Hospital, school and industrial laboratories need an affordable 100x oil immersion plan achromat objective for routine brightfield work. It screws into the revolving nosepiece of an upright microscope and hangs over an ordinary slide, joined to the cover glass by a drop of oil. At this distance users often focus too far, and neither slide nor front lens should pay for it.

Users pick the objective up, screw it in by hand, blot off the oil and wipe it with ethanol. It is never immersed in a cleaning bath. Two painted colour rings identify it and must survive wiping. If old oil jams it, a service bench must be able to open and clean it without redoing the optical setting.

The maker is a precision lathe shop that buys in its glass. It has no casting or moulding tools, and one test-microscope bench for final optical setting. Volume is 20,000 a year.

| Need | Target or limit |
|---|---|
| Image | 100x with a 180 mm tube lens, NA 1.25, flat over a 22 mm field |
| Specimen position | 45.06 ± 0.05 mm from the nosepiece face, under a 0.17 mm cover glass |
| Gap from objective to cover glass | at least 0.12 mm |
| Nosepiece thread | RMS, 20.32 mm x 0.706 mm, 55 degrees; at most 5 mm behind the face |
| Diameter, to clear neighbouring objectives | at most 27 mm |
| Mass | at most 130 g |
| Focused too far | 1.5 mm of overtravel, with at most 5 N on the slide |
| Wiped at the front with 1 N | nothing shifts |
| Coarse focus driven on | 100 N along the axis without damage to the metalwork |
| Price to the microscope builder | at most 240 US dollars |

# The design

**What a 1.8 mm focal length asks for**

A 180 mm tube lens and 100x give a focal length of 180 / 100 = 1.8 mm. At NA 1.25 the beam leaving the rear is 2 x 1.8 x 1.25 = 4.5 mm wide. The 22 mm image covers only 0.22 mm of specimen, so small errors of centring show.

Of the 45.06 mm available, the cover glass takes 0.17 mm. I set the gap at 0.15 mm, which puts the tip 44.74 mm from the nosepiece face. The glass sits 0.05 mm behind the metal, so a slide that comes too close meets metal first.

The work is routine and the cover glass is standard. I leave out an iris and a correction collar, which helps the price.

**What gives way when the slide arrives**

Something must retreat at least 1.5 mm, then return to the same focus. I consider three layouts.

- Only the front lens slides. Its spacing from the other lenses then depends on a stop that is knocked and oiled in use, and that spacing governs spherical error.
- The whole outer shell slides on the mount. The user then tightens the objective through the sliding joint. At an estimated 300 N mm, even a key 12 mm from the axis, near the 27 mm limit, would carry 25 N.
- All the lenses slide together in one inner barrel, inside a fixed mount barrel and sleeve. Lens spacing never changes, and the hand grips only fixed metal.

I take the third. The inner barrel travels 2 mm between hard stops.

**A spring that fits through the nosepiece thread**

The 27 mm limit would allow a spring round the sliding barrel, but the RMS thread doesn't. A 0.8 mm wire round a 16.5 mm barrel is 18.1 mm across before clearance. The works load from the rear, and the neck there is only 19.2 mm outside, so at most 0.55 mm of wall would be left to thread. The spring therefore sits behind the barrel's rear land, against a screwed rear stop.

It has three working coils, 15.8 mm outside. Its rate is 79,000 x 0.8⁴ / (8 x 15³ x 3) = 0.4 N/mm. Fitted 5 mm short of its free length it gives 2.0 N, and 2.8 N at full travel. Five coils in all go solid at 4.0 mm; the space never falls below 6.5 mm.

**Sliding straight and stopping in focus**

The inner barrel has two lapped lands of 16.485 mm in a 16.5 mm bore, about 22 mm apart over their ends. Both pieces are free-cutting brass, lightly greased. Aluminium would save mass, but bare aluminium sliding on itself galls, and 130 g leaves room for brass.

Between the lands the barrel is waisted to 15.5 mm. A slot there takes the 1.5 mm plain point of a guide screw, which stops rotation. Slot edges and screw thread stay off the sliding surfaces.

At rest, a shim on the barrel's step meets a lip in the mount barrel. Shims come in graded thicknesses, 0.4 mm being the middle one, so each objective is brought to its specimen distance without tight lengths on every piece. The shim passes over the nose, so changing it disturbs no lens.

**Twelve glasses, one adjustment**

The glasses form six groups: a 4 mm front lens with a small insert, a meniscus, two doublets, a triplet and a rear doublet. Mounted directly in one barrel, a group could only be centred by pushing on glass. I give each group a metal cell. The stack is clamped metal to metal by a locking ring, and no glass is meant to carry the clamp.

One bench must serve 20,000 objectives: about 87 a day over 230 days, or 5.5 minutes each. That allows one adjustment. Three of the four cells in the barrel have 0.01 mm of play in its 11 mm bore, but the middle doublet's cell is 10.7 mm outside and can move 0.15 mm each way. Three M1.6 screws shift it to remove coma. I estimate that the other errors need up to 0.1 mm; this is still to be tested. A graded spacer between the first two cells corrects spherical error.

The screws sit in the barrel's neck, ahead of the mount barrel. With the sleeve off they can be turned while the objective hangs on its own thread. The price is a shorter guide, 1.3 diameters long.

**Keeping oil out and stray light down**

The front cell is stainless steel, cemented round the lens and into the nose cap. Nose cap and sleeve are brass with nickel-chrome plate, which takes oil and ethanol. The sleeve is 24 mm across, with two grooves 0.3 mm deep that keep the colour rings below the wiping cloth.

A 0.4 mm ring gap lets the nose move. Oil that enters collects in the sleeve's hollow before it reaches the lip.

The inner cells are blackened, and the front doublet's 6.45 mm ledge is the aperture stop. The rear stop is black anodised aluminium with a 9.5 mm opening. The beam spreads as if from a 4.5 mm circle 17.4 mm ahead of the last glass face, so at the stop's rear face it is 4.5 + 2 x 40 x 11/180 = 9.4 mm wide and just passes.

**Making it on lathes**

Most metal pieces are turned from bar, which suits the shop and avoids tooling. Bores and their locating faces are cut in one chucking; threads get run-out grooves and sliding bores get lead-in cones. The inner barrel is then slotted, tapped, lapped and honed.

The four doublet and triplet cells are ductile C260 brass, because a 0.35 mm rim is burnished over each lens. The guide screw is cold headed and thread rolled. The spring is coiled wire. Lenses and centring screws are bought.

**Order of assembly**

1. Mount the lenses in their cells and seal the front cell into the nose cap. Add the spacer and meniscus cell, then screw in the inner barrel.
2. Load the other cells and the spacer tube from the rear, and lock the ring.
3. Gauge the focus, choose the shim and tack it in place.
4. Slide the barrel into the mount barrel from the rear. Fit guide screw, spring and rear stop.
5. Centre the loose cell on the test microscope, then lock its screws.
6. Screw on the sleeve, which covers all four screws.

**Check against the brief**

- Image: to be tested for magnification, NA and flatness.
- Specimen position: 44.74 + 0.15 + 0.17 = 45.06 mm nominal; the ± 0.05 mm after shimming is to be tested.
- Gap to cover glass: 0.15 mm nominal at the metal. The shim chosen moves the tip, so the 0.12 mm limit is to be tested.
- Thread: met, RMS, reaching 4.5 mm behind the face.
- Diameter: met, 24 mm.
- Mass: met, 114 g.
- Overtravel: met, 2.0 mm with the middle shim and at least 1.5 mm with any shim up to 0.9 mm. The moving parts weigh some 45 g, so the slide feels about 2.4 to 3.2 N plus slight grease drag.
- Wiping: met along the axis; even nose up, the spring holds with about 1.5 N. Sideways it isn't shown: the barrel can move within its 0.015 mm of play. Whether it settles back is to be tested; if not, the lip needs a seat that centres the barrel.
- 100 N: met. If the front cell's rim took it all, 100 / 6.4 mm² = 16 MPa. The centring cell's narrow end faces, 9.9 to 10.4 mm in diameter, see at most 140 / 8.0 mm² = 18 MPa with about 40 N of clamp added. The front doublet cell's 0.62 mm ledge takes the same force 0.59 mm inside its support and bends at about 6 x 140 x 0.59 / (π x 8.5 x 0.62²) = 48 MPa. All three are below the yield of these metals.
- Colour rings: to be tested for wear and against ethanol. So is the cement round the front lens, which also meets oil.
- Service: met. Sleeve, guide screw, rear stop and spring come off, and the barrel leaves to the rear with centring and shim untouched.
- One setting bench: 5.5 minutes each, to be tested.
- Price: not costed. Bar turning, graded shims and spacers, and a single centred cell serve it.

Some weak spots remain. The gap behind the sleeve's hollow only slows oil, and the rear is open. If trials show oil on the sliding lands, that gap needs a seal. The clamp enters the front doublet's cell through the thin ledge that its lens rests on, so a little may reach that lens; this is to be tested. Sliding play can put the tip 0.0075 mm off axis, or about 0.018 mm if dirt tilts the barrel; that is 8% of the field. At full travel the tip is level with the sleeve, so the slide may touch the sleeve just as the stop closes. A sleeve front set slightly further back would avoid this.

design.py (build123d, millimetres) builds the pieces and their assembly, and ends with product, the parts list, where each made piece names the folder of its shop programs. Its other words: bodies: what moves as one, the first standing still; joins: how the copies of a body hold; joints: a tree, each at 0 in the pose drawn; stops: copies that meet at the end of a range; springs: their two ends; order: each copy with the way it comes from, and how far; show: about six seconds of the product at work; stands: false if it is held, hung or bolted down; mounted: what a wall, door or bench holds; part_of: the larger machine; yearly: how many are made in a year; spec: the ratings, loads, sizes and flows of such a product.

FILE: design.py
import math
from itertools import accumulate

from build123d import *

# Each made piece lies about z, its front face on z = 0 and its rear toward +z. A name in _AT is a distance behind the tip.

SHOULDER_AT, BEHIND_SHOULDER = 44.74, 4.5
STROKE = 2
PITCH, RELIEF, RELIEF_DEPTH, UNDERCUT = 0.5, 1.1, 0.4, 0.2  # fine threads, and their run-outs on shafts and in bores
LAPPED, FIT, PLAY, CEMENT = 0.015, 0.02, 0.05, 0.04  # play of the greased slide, seats in the nose, plain seats and cemented seats
CLOSE = 0.01  # play of a burnished lens in its cell, and of the cell in the honed bore
EDGE, LEAD = 0.15, 0.35  # chamfers of plain edges and of threads
MOUTH, MOUTH_L = 0.5, 1  # lead-in cones of the guide bore and the cell bore, as wide as the thread cores behind them
SPANNER_W, SPANNER_DEPTH = 1.5, 0.8  # slots for a lens spanner

# Mount barrel
RMS_D, RMS_PITCH, RMS_L, RMS_NECK = 20.24, 0.706, 3.4, 19.2  # RMS objective thread, 0.8 in x 36, 55 degrees
FLANGE_D, FLANGE_T = 23, 1.3
MOUNT_AT, MOUNT_D = 12.5, 20  # it starts behind the centring screws, which lie open once the sleeve is off
SLEEVE_THREAD, SLEEVE_THREAD_L = 22, 4
GUIDE_D, LIP_D, LIP_AT = 16.5, 15.6, 13.5  # guide bore and front stop; the centring screws pass through its lip
STOP_THREAD, STOP_THREAD_L = 17.5, 4.2
MOUNT_SHOULDER = SHOULDER_AT - MOUNT_AT
MOUNT_FLANGE, MOUNT_L = MOUNT_SHOULDER - FLANGE_T, MOUNT_SHOULDER + RMS_L

# Sleeve
SLEEVE_AT, SLEEVE_D, OPENING_D = 2, 24, 12.7
CONE_D, CONE_L, BEVEL_D, BEVEL_L = 15.6, 4.2, 23.8, 0.3
GROOVES_AT, GROOVE_W, GROOVE_DEPTH = (10.7, 14.2), 1.3, 0.3
FRONT_WALL, FLOOR_D, HOLLOW_L = 1, 14.6, 4.8
PILOT_D, PILOT_END = MOUNT_D + PLAY, 17  # meets the mount barrel before the thread starts
SLEEVE_BORE = SLEEVE_THREAD - 1.08 * PITCH  # the thread's core; it lies close over the guide screw's head, so that it can't back out
SLEEVE_L = SHOULDER_AT - FLANGE_T - SLEEVE_AT

# Rear stop and spring
BACK_D, BACK_T, BACK_EDGE = 18.5, BEHIND_SHOULDER - RMS_L, 0.3
APERTURE_D, APERTURE_L, BAFFLE_D, STOP_SLOT_L = 9.5, 1.6, 12, 15.5
SPRING_AT, SPRING_L, SPRING_FREE, SPRING_D, WIRE, COILS = 35.8, 8.5, 13.5, 15.8, 0.8, 3  # 0.4 N/mm, 2 N fitted
SPIGOT_D, SPIGOT_L = 13.6, 3.8  # centres the spring; its end stops the inner barrel
STOP_AT = SPRING_AT + SPRING_L - SPIGOT_L
STOP_L = SHOULDER_AT + BEHIND_SHOULDER - STOP_AT

# Nose cap
TIP_D, NOSE_D, NOSE_CONE_L, NOSE_BEVEL, BOSS_D = 6.56, 11.9, 1.25, 0.2, 5.6
CAP_D, CAP_L, CAP_STEP, CAP_CORNER, CAP_FLOOR = 15, 9.7, 3.4, 0.6, 4.2
CAP_THREAD, REGISTER_D, REGISTER_L, REGISTER_LEAD = 13, 13.5, 1.5, 0.25
BOSS_L, CAP_SEAT_D, CAP_BORE, CAP_CONE_END = 0.7, 6.8, 10, 1.7

# Inner barrel, parfocal shim and locking ring
BARREL_AT, BARREL_D, CELL_BORE = 4.5, GUIDE_D - LAPPED, 11
BARREL_L = STOP_AT - STROKE - BARREL_AT
SHIM_D, SHIM_T = 16.3, 0.4  # the middle one of a graded set; it passes over the nose cap and meets the front stop
LAND_AT = LIP_AT + SHIM_T
WAIST_D, WAIST_AT, WAIST_L, WAIST_RAMP = 15.5, 19, 12, 1.5  # keeps the guide slot off the sliding lands
RING_THREAD, RING_THREAD_L, RING_L, RING_BORE = 12, 4.5, 3.5, 8.5

# Guide screw and centring screws
GUIDE_AT, GUIDE_SEAT_R, SPOT_D = 27, 9.8, 3
GUIDE_THREAD, GUIDE_PITCH, SHANK_L, GUIDE_L, DOG_D = 2, 0.4, 1.7, 3, 1.5  # only the plain dog point enters the slot
SHANK_D = GUIDE_THREAD - 0.65 * GUIDE_PITCH
HEAD_D, HEAD_H, HEAD_R, HEAD_SLOT = 2.8, 0.7, 0.2, 0.4
SLOT_W, SLOT_FLOOR_R, SLOT_SPARE = 1.6, 6.5, 0.5  # the slot's ends stay clear of the screw with any shim
SLOT_L, SLOT_MIDDLE = DOG_D + STROKE + 2 * SLOT_SPARE, GUIDE_AT - BARREL_AT - STROKE / 2
SCREW_D, SCREW_PITCH, CENTRING_L, CENTRING_KEY = 1.6, 0.35, 2, 0.7
CENTRING_AT, CENTRING_ANGLES = 11.3, (60, 180, 300)  # in the neck ahead of the sliding lands
CENTRING_PLAY = 0.3  # 0.15 each way; all other plays together ask for 0.1 at most

# Lenses, f = 1.8 and NA 1.25 in oil: each face's radius (+: centred behind it, None: flat) and the distance to the next
FACES = [(None, 0.3), (-1.62, 2.29), (-2, 0.1),  # 0-2 front lens, glass 517642 set in 883408
         (-11, 1.4), (-5.44, 0.8),  # 3-4 meniscus, 497816
         (29.3, 0.8), (6.82, 3.7), (-8.66, 0.2),  # 5-7 front doublet, 847238 and 593673
         (30.2, 0.8), (7.21, 2.5), (None, 0.2),  # 8-10 middle doublet, 847238 and 755523
         (5.68, 2), (11.6, 1.1), (17.8, 4), (1.91, 3.25),  # 11-14 triplet, 883408, 805254 and 847238
         (-2.35, 1), (-7.8, 2.2), (-4.27, 0)]  # 15-17 rear doublet, 603654 and 883408
GLASS_AT = 0.05  # the metal tip meets the slide before the glass does
RADIUS = [radius for radius, _ in FACES]
VERTEX_AT = list(accumulate((gap for _, gap in FACES), initial=GLASS_AT))
WINDOW_D = 3.6
WINDOW_L, BALL_D = 0.3, -2 * RADIUS[2]
MENISCUS_D, LENS_BEVEL = 6.4, 0.3
POLISHED_D = {3: 5.4, 14: 3.2, 15: 3.9}  # hollow faces have a flat land outside this diameter

# Cells
LENS_RIM_D, LENS_RIM_H = 4.6, 0.2
SPACER_AT, SPACER_T, SPACER_D, SPACER_BORE = 2, 0.3, 7.8, 6.6  # the middle one of a graded set, for spherical error
NEST_D, MENISCUS_CLEAR, MENISCUS_FLARE = 8, 6, 0.35
RIM_WALL, RIM_FREE, RIM_CURL, RECESS_D, LEDGE = 0.35, 0.4, 0.55, 9.6, 0.8  # burnished rims and the room for them
TUBE_L, TUBE_BORE = 10, 9.2
PUPIL_D = 6.45  # the front doublet's black ledge is the aperture stop for NA 1.25
GROUPS = {"front doublet": (5, 7, 8.5, PUPIL_D), "middle doublet": (8, 10, 8.5, 7.9),  # first and last face, diameter, clear bore
          "triplet": (11, 14, 8.5, 7.9), "rear doublet": (15, 17, 7, 5)}


def face_at(n, d):
    """How far lens face n lies behind the tip at diameter d."""
    r, height = RADIUS[n], min(d, POLISHED_D.get(n, d)) / 2
    return VERTEX_AT[n] + (r * (1 - math.sqrt(1 - (height / r) ** 2)) if r else 0)


def cell_end(group):
    _, last, d, _ = GROUPS[group]
    return round(face_at(last, d - 2 * LENS_BEVEL) - LENS_BEVEL - RIM_FREE, 1)


CELL_AT = dict(zip(GROUPS, [BARREL_AT, *map(cell_end, GROUPS)]))
TUBE_AT = cell_end("rear doublet")


def ledge_depth(group):
    first, _, _, clear = GROUPS[group]
    return face_at(first, clear) - CELL_AT[group]


def recess_depth(group):
    return round(ledge_depth(group) - LEDGE, 1)


def thread(male, d, z0, z1, pitch=PITCH):
    return {"male": male, "d": d, "pitch": pitch, "from": [0, 0, z0], "to": [0, 0, z1]}


THREADS = {"rms": thread(True, RMS_D, MOUNT_SHOULDER + RELIEF, MOUNT_L, RMS_PITCH),
           "mount outside": thread(True, SLEEVE_THREAD, MOUNT_FLANGE - RELIEF - SLEEVE_THREAD_L, MOUNT_FLANGE - RELIEF),
           "mount rear": thread(False, STOP_THREAD, MOUNT_L - STOP_THREAD_L, MOUNT_L),
           "sleeve": thread(False, SLEEVE_THREAD, SLEEVE_L - RELIEF - SLEEVE_THREAD_L, SLEEVE_L),
           "stop": thread(True, STOP_THREAD, SPIGOT_L, STOP_L - BACK_T - RELIEF),
           "cap": thread(False, CAP_THREAD, CAP_FLOOR + RELIEF, CAP_L - REGISTER_L - PITCH),
           "barrel front": thread(True, CAP_THREAD, 0, CAP_L - BARREL_AT - REGISTER_L - RELIEF),
           "barrel rear": thread(False, RING_THREAD, BARREL_L - RING_THREAD_L, BARREL_L),
           "ring": thread(True, RING_THREAD, 0, RING_L),
           "guide screw": thread(True, GUIDE_THREAD, -SHANK_L, -GUIDE_PITCH, GUIDE_PITCH)}


def span(name):
    return THREADS[name]["from"][2], THREADS[name]["to"][2]


def rod(d, z0, z1, mode=Mode.ADD):
    with Locations((0, 0, (z0 + z1) / 2)):
        Cylinder(d / 2, z1 - z0, mode=mode)


def bore(d, z0, z1):
    rod(d, z0, z1, Mode.SUBTRACT)


def section(*corners):
    """A half section to revolve, from (diameter, z) corners."""
    with BuildSketch(Plane.XZ) as sketch:
        with BuildLine():
            Polyline(*[(d / 2, z) for d, z in corners], close=True)
        make_face()
    return sketch.sketch


def mouth(d, z):
    """The lead-in cone of a bore that starts at z."""
    revolve(section((0, z - MOUTH_L), (d, z - MOUTH_L), (d + MOUTH, z), (0, z)), Axis.Z, mode=Mode.SUBTRACT)


def rims(piece, *places):
    """The round edges at these (diameter, z) places."""
    return [e for e in piece.edges().filter_by(GeomType.CIRCLE)
            if any(math.dist((2 * e.radius, e.arc_center.Z), place) < 0.001 for place in places)]


def radial(r, z, angle=0):
    """A place at radius r, with its z pointing outward."""
    return Rot(0, 0, angle) * Pos(r, 0, z) * Rot(0, 90, 0)


def make_mount_barrel():
    lip, tapped = LIP_AT - MOUNT_AT, MOUNT_L - STOP_THREAD_L
    with BuildPart() as p:
        rod(MOUNT_D, 0, MOUNT_FLANGE)
        rod(SLEEVE_THREAD, *span("mount outside"))
        rod(SLEEVE_THREAD - 2 * RELIEF_DEPTH, MOUNT_FLANGE - RELIEF, MOUNT_FLANGE)
        rod(FLANGE_D, MOUNT_FLANGE, MOUNT_SHOULDER)
        rod(RMS_NECK, MOUNT_SHOULDER, MOUNT_L)
        rod(RMS_D, *span("rms"))
        bore(LIP_D, 0, lip)
        bore(GUIDE_D, lip, MOUNT_L)
        bore(GUIDE_D + UNDERCUT, lip, lip + RELIEF)
        bore(STOP_THREAD, tapped, MOUNT_L)
        bore(STOP_THREAD + UNDERCUT, tapped - RELIEF, tapped)
        mouth(GUIDE_D, tapped - RELIEF)
        chamfer(rims(p, (MOUNT_D, 0), (SLEEVE_THREAD, span("mount outside")[0]), (RMS_D, MOUNT_L)), LEAD)
        chamfer(rims(p, (LIP_D, 0), (FLANGE_D, MOUNT_SHOULDER)), EDGE)
        with Locations(radial(GUIDE_SEAT_R + 1, GUIDE_AT - MOUNT_AT)):
            CounterBoreHole(GUIDE_THREAD / 2, SPOT_D / 2, 1, GUIDE_L + 1)
    return p.part


def make_sleeve():
    with BuildPart() as p:
        revolve(section((0, 0), (CONE_D, 0), (BEVEL_D, CONE_L), (SLEEVE_D, CONE_L + BEVEL_L), (SLEEVE_D, SLEEVE_L), (0, SLEEVE_L)), Axis.Z)
        for at in GROOVES_AT:
            z0, z1, floor = at - SLEEVE_AT - GROOVE_W / 2, at - SLEEVE_AT + GROOVE_W / 2, SLEEVE_D - 2 * GROOVE_DEPTH
            revolve(section((floor, z0), (SLEEVE_D, z0), (SLEEVE_D, z1), (floor, z1)), Axis.Z, mode=Mode.SUBTRACT)
        bore(OPENING_D, 0, FRONT_WALL)
        revolve(section((0, FRONT_WALL), (FLOOR_D, FRONT_WALL), (PILOT_D, HOLLOW_L), (0, HOLLOW_L)), Axis.Z, mode=Mode.SUBTRACT)
        bore(PILOT_D, HOLLOW_L, PILOT_END)
        bore(SLEEVE_BORE, PILOT_END, SLEEVE_L)
        bore(SLEEVE_THREAD + UNDERCUT, span("sleeve")[0] - RELIEF, span("sleeve")[0])
        bore(SLEEVE_THREAD, *span("sleeve"))
        chamfer(rims(p, (PILOT_D, PILOT_END)), LEAD)
        chamfer(rims(p, (SLEEVE_D, SLEEVE_L)), EDGE)
    return p.part


def make_rear_stop():
    with BuildPart() as p:
        rod(SPIGOT_D, 0, SPIGOT_L)
        rod(STOP_THREAD, *span("stop"))
        rod(STOP_THREAD - 2 * RELIEF_DEPTH, SPIGOT_L, STOP_L)
        rod(BACK_D, STOP_L - BACK_T, STOP_L)
        bore(BAFFLE_D, 0, STOP_L - APERTURE_L)
        bore(APERTURE_D, 0, STOP_L)
        chamfer(rims(p, (SPIGOT_D, 0), (STOP_THREAD, SPIGOT_L)), LEAD)
        chamfer(rims(p, (BACK_D, STOP_L), (APERTURE_D, STOP_L)), BACK_EDGE)
        with BuildSketch(Plane.XY.offset(STOP_L)):
            SlotOverall(STOP_SLOT_L, SPANNER_W)
        extrude(amount=-SPANNER_DEPTH, mode=Mode.SUBTRACT)
    return p.part


def make_nose_cap():
    with BuildPart() as p:
        revolve(section((0, 0), (TIP_D, 0), (NOSE_D - NOSE_BEVEL, NOSE_CONE_L), (NOSE_D, NOSE_CONE_L + NOSE_BEVEL),
                        (NOSE_D, CAP_STEP), (0, CAP_STEP)), Axis.Z)
        rod(CAP_D, CAP_STEP, CAP_L)
        chamfer(rims(p, (CAP_D, CAP_STEP)), CAP_CORNER)
        bore(BOSS_D, 0, BOSS_L)
        revolve(section((0, BOSS_L), (CAP_SEAT_D, BOSS_L), (CAP_BORE, CAP_CONE_END), (CAP_BORE, CAP_FLOOR), (0, CAP_FLOOR)), Axis.Z, mode=Mode.SUBTRACT)
        bore(CAP_THREAD + UNDERCUT, CAP_FLOOR, CAP_FLOOR + RELIEF)
        bore(CAP_THREAD, *span("cap"))
        bore(REGISTER_D, span("cap")[1], CAP_L)
        chamfer(rims(p, (REGISTER_D, CAP_L), (CAP_BORE, CAP_FLOOR), (BOSS_D, BOSS_L)), EDGE)
    return p.part


def make_parfocal_shim():
    with BuildPart() as p:
        rod(SHIM_D, 0, SHIM_T)
        bore(CAP_D + PLAY, 0, SHIM_T)
        chamfer(rims(p, (CAP_D + PLAY, SHIM_T)), EDGE)
    return p.part


def waist():
    """The (diameter, z) corners of the relief between the inner barrel's lands."""
    z0, z1 = WAIST_AT - BARREL_AT, WAIST_AT + WAIST_L - BARREL_AT
    return (BARREL_D, z0), (WAIST_D, z0 + WAIST_RAMP), (WAIST_D, z1 - WAIST_RAMP), (BARREL_D, z1)


def make_inner_barrel():
    neck, step, seat, tapped = CAP_L - BARREL_AT, LAND_AT - BARREL_AT, SPRING_AT - BARREL_AT, BARREL_L - RING_THREAD_L
    register = neck - REGISTER_L
    with BuildPart() as p:
        rod(CAP_THREAD, *span("barrel front"))
        rod(CAP_THREAD - 2 * RELIEF_DEPTH, 0, neck)
        rod(REGISTER_D - FIT, register, neck)
        rod(CAP_D, neck, step)
        rod(BARREL_D, step, seat)
        revolve(section(*waist()), Axis.Z, mode=Mode.SUBTRACT)
        rod(SPIGOT_D, seat, BARREL_L)
        bore(CELL_BORE, 0, BARREL_L)
        bore(RING_THREAD, tapped, BARREL_L)
        bore(RING_THREAD + UNDERCUT, tapped - RELIEF, tapped)
        mouth(CELL_BORE, tapped - RELIEF)
        chamfer(rims(p, (CAP_THREAD, 0), (SPIGOT_D, BARREL_L)), LEAD)
        chamfer(rims(p, (REGISTER_D - FIT, register)), REGISTER_LEAD)
        chamfer(rims(p, (CAP_D, neck), (BARREL_D, step), (BARREL_D, seat)), EDGE)
        with BuildSketch(Plane(radial(SLOT_FLOOR_R, SLOT_MIDDLE))):
            SlotOverall(SLOT_L, SLOT_W)
        extrude(amount=GUIDE_D / 2, mode=Mode.SUBTRACT)
        with Locations(*[radial(CAP_D / 2, CENTRING_AT - BARREL_AT, angle) for angle in CENTRING_ANGLES]):
            Hole(SCREW_D / 2, CAP_D / 4)
    return p.part


def make_locking_ring():
    with BuildPart() as p:
        rod(RING_THREAD, *span("ring"))
        bore(RING_BORE, 0, RING_L)
        chamfer(rims(p, (RING_THREAD, 0), (RING_THREAD, RING_L)), LEAD)
        with Locations((0, 0, RING_L)):
            Box(RING_THREAD + 1, SPANNER_W, 2 * SPANNER_DEPTH, mode=Mode.SUBTRACT)
    return p.part


def make_front_cell():
    boss, land = BOSS_D - CEMENT, CAP_BORE - FIT
    with BuildPart() as p:
        revolve(section((0, 0), (LENS_RIM_D, 0), (boss, LENS_RIM_H), (boss, BOSS_L), (CAP_SEAT_D - 2 * EDGE, BOSS_L),
                        (land, CAP_CONE_END + EDGE), (land, CAP_FLOOR), (0, CAP_FLOOR)), Axis.Z)
        bore(WINDOW_D, 0, WINDOW_L)
        revolve(section((0, WINDOW_L), (BALL_D + CEMENT, WINDOW_L), (BALL_D + CEMENT, BOSS_L + EDGE), (SPACER_BORE, SPACER_AT), (0, SPACER_AT)), Axis.Z, mode=Mode.SUBTRACT)
        bore(NEST_D, SPACER_AT, CAP_FLOOR)
        chamfer(rims(p, (NEST_D, CAP_FLOOR)), EDGE)
    return p.part


def make_spacer():
    with BuildPart() as p:
        rod(SPACER_D, 0, SPACER_T)
        bore(SPACER_BORE, 0, SPACER_T)
    return p.part


def make_meniscus_cell():
    front = SPACER_AT + SPACER_T
    with BuildPart() as p:
        rod(NEST_D - FIT, 0, BARREL_AT - front)
        bore(MENISCUS_CLEAR, 0, BARREL_AT - front)
        bore(MENISCUS_D + CEMENT, 0, face_at(4, MENISCUS_CLEAR) - front)
        chamfer(rims(p, (NEST_D - FIT, 0)), EDGE)
        chamfer(rims(p, (MENISCUS_CLEAR, BARREL_AT - front)), MENISCUS_FLARE)
    return p.part


def lens_cell(group, outside, burnished):
    """A cell with a ledge for the lens; its thin rim is turned straight, then burnished onto the lens's bevel."""
    _, last, d, clear = GROUPS[group]
    front, seat = CELL_AT[group], d + CLOSE
    length, ledge = cell_end(group) - front, ledge_depth(group)
    knee, rim = face_at(last, d - 2 * LENS_BEVEL) - front - LENS_BEVEL - CLOSE / 2, seat + 2 * RIM_WALL
    with BuildPart() as p:
        rod(outside, 0, length)
        rod(rim, length, knee + (0 if burnished else RIM_CURL))
        bore(clear, 0, ledge)
        bore(seat, ledge, knee + 1)
        if recess_depth(group) > 0:
            bore(RECESS_D, 0, recess_depth(group))
        if burnished:
            lip, lean = seat - 2 * LENS_BEVEL, RIM_WALL * math.sqrt(0.5)
            revolve(section((seat, knee), (rim, knee), (rim, knee + 2 * lean - RIM_WALL), (lip + 2 * lean, knee + LENS_BEVEL + lean), (lip, knee + LENS_BEVEL)), Axis.Z)
        chamfer(rims(p, (outside, 0), (outside, length), (RECESS_D, 0)), EDGE)  # the recess's mouth clears the root of the next rim
    return p.part


def make_front_doublet_cell(burnished=True):
    return lens_cell("front doublet", CELL_BORE - CLOSE, burnished)


def make_centring_cell(burnished=True):
    return lens_cell("middle doublet", CELL_BORE - CENTRING_PLAY, burnished)


def make_triplet_cell(burnished=True):
    return lens_cell("triplet", CELL_BORE - CLOSE, burnished)


def make_rear_cell(burnished=True):
    return lens_cell("rear doublet", CELL_BORE - CLOSE, burnished)


def make_spacer_tube():
    with BuildPart() as p:
        rod(CELL_BORE - PLAY, 0, TUBE_L)
        bore(TUBE_BORE, 0, TUBE_L)
    return p.part


def make_spring():
    # The room that the fitted coil takes
    with BuildPart() as p:
        rod(SPRING_D, 0, SPRING_L)
        bore(SPRING_D - 2 * WIRE, 0, SPRING_L)
    return p.part


def lens_face(n, d, origin):
    """Draws face n from the axis out to diameter d, or to its land, and gives its two ends."""
    points = [(r, face_at(n, 2 * r) - origin) for r in (k * POLISHED_D.get(n, d) / 4 for k in range(3))]
    ThreePointArc(points) if RADIUS[n] else Line(points[0], points[2])
    return points[0], points[2]


def make_lens(n, d, bevel=0):
    """The element between faces n and n + 1, its front vertex on z = 0."""
    with BuildPart() as p:
        with BuildSketch(Plane.XZ):
            with BuildLine():
                front_vertex, front = lens_face(n, d, VERTEX_AT[n])
                rear_vertex, rear = lens_face(n + 1, d - 2 * bevel, VERTEX_AT[n])
                Polyline(*dict.fromkeys([front, (d / 2, front[1]), (d / 2, rear[1] - bevel), ((d - 2 * bevel) / 2, rear[1]), rear]))
                Line(front_vertex, rear_vertex)
            make_face()
        revolve(axis=Axis.Z)
    return p.part


def make_front_insert():
    with BuildPart() as p:
        with Locations((0, 0, VERTEX_AT[1] - GLASS_AT + RADIUS[1])):
            Sphere(-RADIUS[1])
        split(bisect_by=Plane.XY)
    return p.part


def make_front_lens():
    top, step, window = VERTEX_AT[2] - GLASS_AT, WINDOW_L - GLASS_AT, (WINDOW_D - CEMENT) / 2
    equator = (BALL_D / 2, top - BALL_D / 2)
    with BuildPart() as p:
        with BuildSketch(Plane.XZ):
            with BuildLine():
                Polyline((0, top), (0, 0), (window, 0), (window, step), (BALL_D / 2, step), equator)
                RadiusArc((0, top), equator, BALL_D / 2)
            make_face()
        revolve(axis=Axis.Z)
        with Locations((0, 0, VERTEX_AT[1] - GLASS_AT + RADIUS[1])):
            Sphere(-RADIUS[1], mode=Mode.SUBTRACT)
    return p.part


def make_guide_screw():
    with BuildPart() as p:
        rod(HEAD_D, 0, HEAD_H)
        fillet(rims(p, (HEAD_D, HEAD_H)), HEAD_R)
        with Locations((0, 0, HEAD_H)):
            Box(HEAD_D, HEAD_SLOT, HEAD_H, mode=Mode.SUBTRACT)
        rod(SHANK_D, -SHANK_L, 0)
        rod(GUIDE_THREAD, *span("guide screw"))
        rod(DOG_D, -GUIDE_L, 0)
        chamfer(rims(p, (GUIDE_THREAD, -SHANK_L), (DOG_D, -GUIDE_L)), EDGE)
    return p.part


def make_centring_screw():
    with BuildPart() as p:
        rod(SCREW_D, -CENTRING_L, 0)
        chamfer(rims(p, (SCREW_D, -CENTRING_L)), 0.2)
        with BuildSketch():
            RegularPolygon(CENTRING_KEY / 2, 6, major_radius=False)
        extrude(amount=-1, mode=Mode.SUBTRACT)
    return p.part


AXIS_Z = SLEEVE_D / 2


def place(at):
    """On the optical axis, so far behind the tip; the nose points to +x and the guide screw up."""
    return Location((-at, 0, AXIS_Z), (0, -90, 0))


def element(group, k):
    first, last, d, _ = GROUPS[group]
    return place(VERTEX_AT[first + k]) * make_lens(first + k, d, LENS_BEVEL if first + k + 1 == last else 0)


if __name__ == "__main__":
    centring_screw, centring_r = make_centring_screw(), (CELL_BORE - CENTRING_PLAY) / 2 + CENTRING_L
    assembly = Compound(children=[
        place(MOUNT_AT) * make_mount_barrel(),  # Mount barrel-1
        place(SLEEVE_AT) * make_sleeve(),  # Sleeve-1
        place(STOP_AT) * make_rear_stop(),  # Rear stop-1
        place(SPRING_AT) * make_spring(),  # Spring-1
        place(GUIDE_AT) * radial(GUIDE_SEAT_R, 0) * make_guide_screw(),  # Guide screw-1
        place(BARREL_AT) * make_inner_barrel(),  # Inner barrel-1
        place(0) * make_nose_cap(),  # Nose cap-1
        place(LIP_AT) * make_parfocal_shim(),  # Parfocal shim-1
        place(0) * make_front_cell(),  # Front cell-1
        place(SPACER_AT) * make_spacer(),  # Spacer-1
        place(SPACER_AT + SPACER_T) * make_meniscus_cell(),  # Meniscus cell-1
        place(CELL_AT["front doublet"]) * make_front_doublet_cell(),  # Front doublet cell-1
        place(CELL_AT["middle doublet"]) * make_centring_cell(),  # Centring cell-1
        place(CELL_AT["triplet"]) * make_triplet_cell(),  # Triplet cell-1
        place(CELL_AT["rear doublet"]) * make_rear_cell(),  # Rear cell-1
        place(TUBE_AT) * make_spacer_tube(),  # Spacer tube-1
        place(TUBE_AT + TUBE_L) * make_locking_ring(),  # Locking ring-1
        *[place(CENTRING_AT) * radial(centring_r, 0, angle) * centring_screw for angle in CENTRING_ANGLES],  # Centring screw
        place(GLASS_AT) * make_front_insert(),  # Front lens insert-1
        place(GLASS_AT) * make_front_lens(),  # Front lens-1
        place(VERTEX_AT[3]) * make_lens(3, MENISCUS_D),  # Meniscus lens-1
        element("front doublet", 0),  # Front doublet flint-1
        element("front doublet", 1),  # Front doublet crown-1
        element("middle doublet", 0),  # Middle doublet flint-1
        element("middle doublet", 1),  # Middle doublet crown-1
        element("triplet", 0),  # Triplet front lens-1
        element("triplet", 1),  # Triplet middle lens-1
        element("triplet", 2),  # Triplet rear lens-1
        element("rear doublet", 0),  # Rear doublet crown-1
        element("rear doublet", 1),  # Rear doublet flint-1
    ])


def made(name, material, finish, *threads, **more):
    return {name: {"folder": name.lower().replace(" ", "_"), "material": material, "finish": finish,
                   "threads": [THREADS[t] if isinstance(t, str) else t for t in threads], **more}}


def tapped(d, pitch, r0, r1, z, angle=0):
    return {"male": False, "d": d, "pitch": pitch, "from": list(radial(r0, z, angle).position), "to": list(radial(r1, z, angle).position)}


def lens(bought, grams):
    return {name: {"bought": bought, "material": "glass", "finish": "clear glass", "grams": g} for name, g in grams.items()}


def copies(*names):
    return [name + "-1" for name in names]


def put(way, travel, *names):
    return {"put": [n if n[0] == "@" else n + "-1" for n in names], "from": way, "travel": travel}


FRONT, REAR, UP = [1, 0, 0], [-1, 0, 0], [0, 0, 1]
MOUNTED = {"Front cell": ["Front lens", "Front lens insert"], "Meniscus cell": ["Meniscus lens"],
           "Front doublet cell": ["Front doublet flint", "Front doublet crown"], "Centring cell": ["Middle doublet flint", "Middle doublet crown"],
           "Triplet cell": ["Triplet front lens", "Triplet middle lens", "Triplet rear lens"], "Rear cell": ["Rear doublet crown", "Rear doublet flint"]}
BURNISHED = list(MOUNTED)[2:]
SETTERS = [f"Centring screw-{k + 1}" for k in range(len(CENTRING_ANGLES))]
TIP = [0, 0, AXIS_Z]
GRIP = [-SHOULDER_AT / 2, -SLEEVE_D / 2, AXIS_Z]

product = {
    "name": "100x oil immersion plan achromat objective",
    "yearly": 20000,
    "part_of": "microscope",
    "pieces": {
        **made("Mount barrel", "brass C360", "brass", "rms", "mount outside", "mount rear",
               tapped(GUIDE_THREAD, GUIDE_PITCH, GUIDE_SEAT_R, GUIDE_D / 2, GUIDE_AT - MOUNT_AT)),
        **made("Sleeve", "brass C360", "chrome", "sleeve"),
        **made("Rear stop", "aluminium 6061-T6", "black anodised", "stop"),
        **made("Spring", "spring steel", "spring steel"),
        **made("Inner barrel", "brass C360", "brass", "barrel front", "barrel rear",
               *[tapped(SCREW_D, SCREW_PITCH, CAP_D / 2, CELL_BORE / 2, CENTRING_AT - BARREL_AT, angle) for angle in CENTRING_ANGLES]),
        **made("Nose cap", "brass C360", "chrome", "cap"),
        **made("Parfocal shim", "brass C360", "brass"),
        **made("Front cell", "stainless steel 303", "polished stainless steel", inside="matt black paint"),
        **made("Spacer", "brass C360", "black oxide"),
        **made("Meniscus cell", "brass C360", "black oxide"),
        **{name: piece for cell in BURNISHED for name, piece in made(cell, "brass C260", "black oxide", set=True).items()},
        **made("Spacer tube", "brass C360", "black oxide"),
        **made("Locking ring", "brass C360", "black oxide", "ring"),
        **made("Guide screw", "stainless steel 304", "stainless steel", "guide screw"),
        "Centring screw": {"bought": "ISO4026 M1.6x2"},
        # An optical shop grinds, coats, cements and centres the six groups to FACES, and blacks their edges and flat lands.
        **lens("hemispherical front lens 4 mm with crown insert, dome coated 400-700 nm", {"Front lens": 0.13, "Front lens insert": 0.001}),
        **lens("meniscus lens 6.4 mm, coated 400-700 nm, edge blacked", {"Meniscus lens": 0.13}),
        **lens("biconvex cemented doublet lens 8.5 mm, coated 400-700 nm, edge blacked", {"Front doublet flint": 0.27, "Front doublet crown": 0.58}),
        **lens("plano-convex cemented doublet lens 8.5 mm, coated 400-700 nm, edge blacked", {"Middle doublet flint": 0.26, "Middle doublet crown": 0.45}),
        **lens("meniscus cemented triplet lens 8.5 mm, coated 400-700 nm, edge blacked", {"Triplet front lens": 0.47, "Triplet middle lens": 0.18, "Triplet rear lens": 0.91}),
        **lens("meniscus cemented doublet lens 7 mm, coated 400-700 nm, edge blacked", {"Rear doublet crown": 0.2, "Rear doublet flint": 0.38})},
    "bodies": {"mount": copies("Mount barrel", "Sleeve", "Rear stop", "Guide screw", "Spring"),
               "optics": copies("Inner barrel", "Nose cap", "Parfocal shim", "Spacer", "Spacer tube", "Locking ring", *MOUNTED, *sum(MOUNTED.values(), [])) + SETTERS},
    "joins": [[*copies("Front lens", "Front cell"), "glue"], [*copies("Meniscus lens", "Meniscus cell"), "glue"], [*copies("Front cell", "Nose cap"), "glue"],
              *[[*copies(piece, "Mount barrel"), "glue"] for piece in ("Sleeve", "Rear stop")],  # one dab of removable thread locker, free at 1.5 N m
              [*copies("Parfocal shim", "Inner barrel"), "glue"],  # tacked to the neck with lacquer, once chosen
              *[[copy, "Inner barrel-1", "glue"] for copy in copies("Nose cap", "Locking ring") + SETTERS],  # thread locker, once set
              *[[*copies(cell, MOUNTED[cell][-1]), "stake"] for cell in BURNISHED],  # the rim is burnished all round
              *[[*copies(*pair), "glue"] for lenses in MOUNTED.values() for pair in zip(lenses, lenses[1:])]],
    "joints": [{"name": "nose", "type": "slide", "on": "mount", "moves": "optics", "at": TIP, "axis": REAR, "range": [0, STROKE]}],
    "stops": [{"joint": "nose", "at": 0, "between": copies("Parfocal shim", "Mount barrel")},
              {"joint": "nose", "at": STROKE, "between": copies("Inner barrel", "Rear stop")}],
    "springs": [{"copy": "Spring-1", "from": ["mount", [-SPRING_AT - SPRING_L, 0, AXIS_Z]], "to": ["optics", [-SPRING_AT, 0, AXIS_Z]]}],
    "order": [
        *[{"group": cell, "steps": [{"put": copies(cell)}, put(FRONT if cell == "Meniscus cell" else REAR, 12, *lenses)]} for cell, lenses in MOUNTED.items()],
        {"group": "optics", "steps": [
            {"put": copies("Nose cap")}, put(REAR, 12, "@Front cell"), put(REAR, 12, "Spacer"), put(REAR, 12, "@Meniscus cell"),
            put(REAR, 12, "Inner barrel"),
            *[put(REAR, 40, n) for n in ("@Front doublet cell", "@Centring cell", "@Triplet cell", "@Rear cell", "Spacer tube", "Locking ring")],
            put(FRONT, 16, "Parfocal shim")]},
        {"put": copies("Mount barrel")}, put(REAR, 55, "@optics"), put(UP, 8, "Guide screw"),
        put(REAR, 20, "Spring"), put(REAR, 10, "Rear stop"),
        # Coma is set on a star image while the objective hangs on its own thread and shoulder.
        *[{"put": [screw], "from": [0, math.sin(math.radians(a)), math.cos(math.radians(a))], "travel": 6} for screw, a in zip(SETTERS, CENTRING_ANGLES)],
        put(FRONT, 50, "Sleeve")],
    "show": [{"move": {"nose": STROKE}, "seconds": 2}, {"move": {"nose": 0}, "seconds": 1},
             {"move": {"nose": STROKE}, "seconds": 2}, {"move": {"nose": 0}, "seconds": 1}],
    "stands": False,
    "mounted": ["Mount barrel-1"],
    "spec": {
        "size": [SHOULDER_AT + BEHIND_SHOULDER, SLEEVE_D, SLEEVE_D], "grams": 114,
        "mates": [["Mount barrel-1", "RMS objective"]],
        "wetted": copies("Front lens", "Front lens insert", "Front cell", "Nose cap"), "meets": ["immersion oil", "ethanol"], "range_c": [5, 40],
        "loads": [{"on": "Nose cap-1", "newtons": 100, "way": REAR, "at": TIP}],  # the coarse focus driven into the slide
        "acts": [
            {"act": "lift", "mate": "objective case", "from": 0, "to": 50, "grip": "Sleeve-1", "at": GRIP, "by": ["weight"],
             "curve": [[0, 1.15], [50, 1.15]], "source": "worked"},
            {"act": "screw into the nosepiece", "mate": "RMS nosepiece", "from": 0, "to": 1440, "grip": "Sleeve-1", "at": GRIP, "by": ["thread", "shoulder"],
             "curve": [[0, 5], [1420, 10], [1440, 300]], "source": "estimated"},
            {"act": "press the nose in", "joint": "nose", "from": 0, "to": STROKE, "grip": "Nose cap-1", "at": [0, 0, AXIS_Z + (TIP_D + BOSS_D) / 4],
             "hold": "Sleeve-1", "by": ["Spring-1", "grease"], "curve": [[0, 2], [STROKE, 2.9]], "source": "worked"},
            {"act": "wipe the front lens", "mate": "lens paper", "from": 0, "to": 10, "grip": "Nose cap-1", "at": TIP, "hold": "Sleeve-1", "by": ["oil film"],
             "curve": [[0, 0.3], [10, 0.2]], "source": "estimated"},
            {"act": "unscrew from the nosepiece", "mate": "RMS nosepiece", "from": 1440, "to": 0, "grip": "Sleeve-1", "at": GRIP, "by": ["thread", "shoulder"],
             "curve": [[1440, 200], [1420, 10], [0, 5]], "source": "estimated"}]},
}
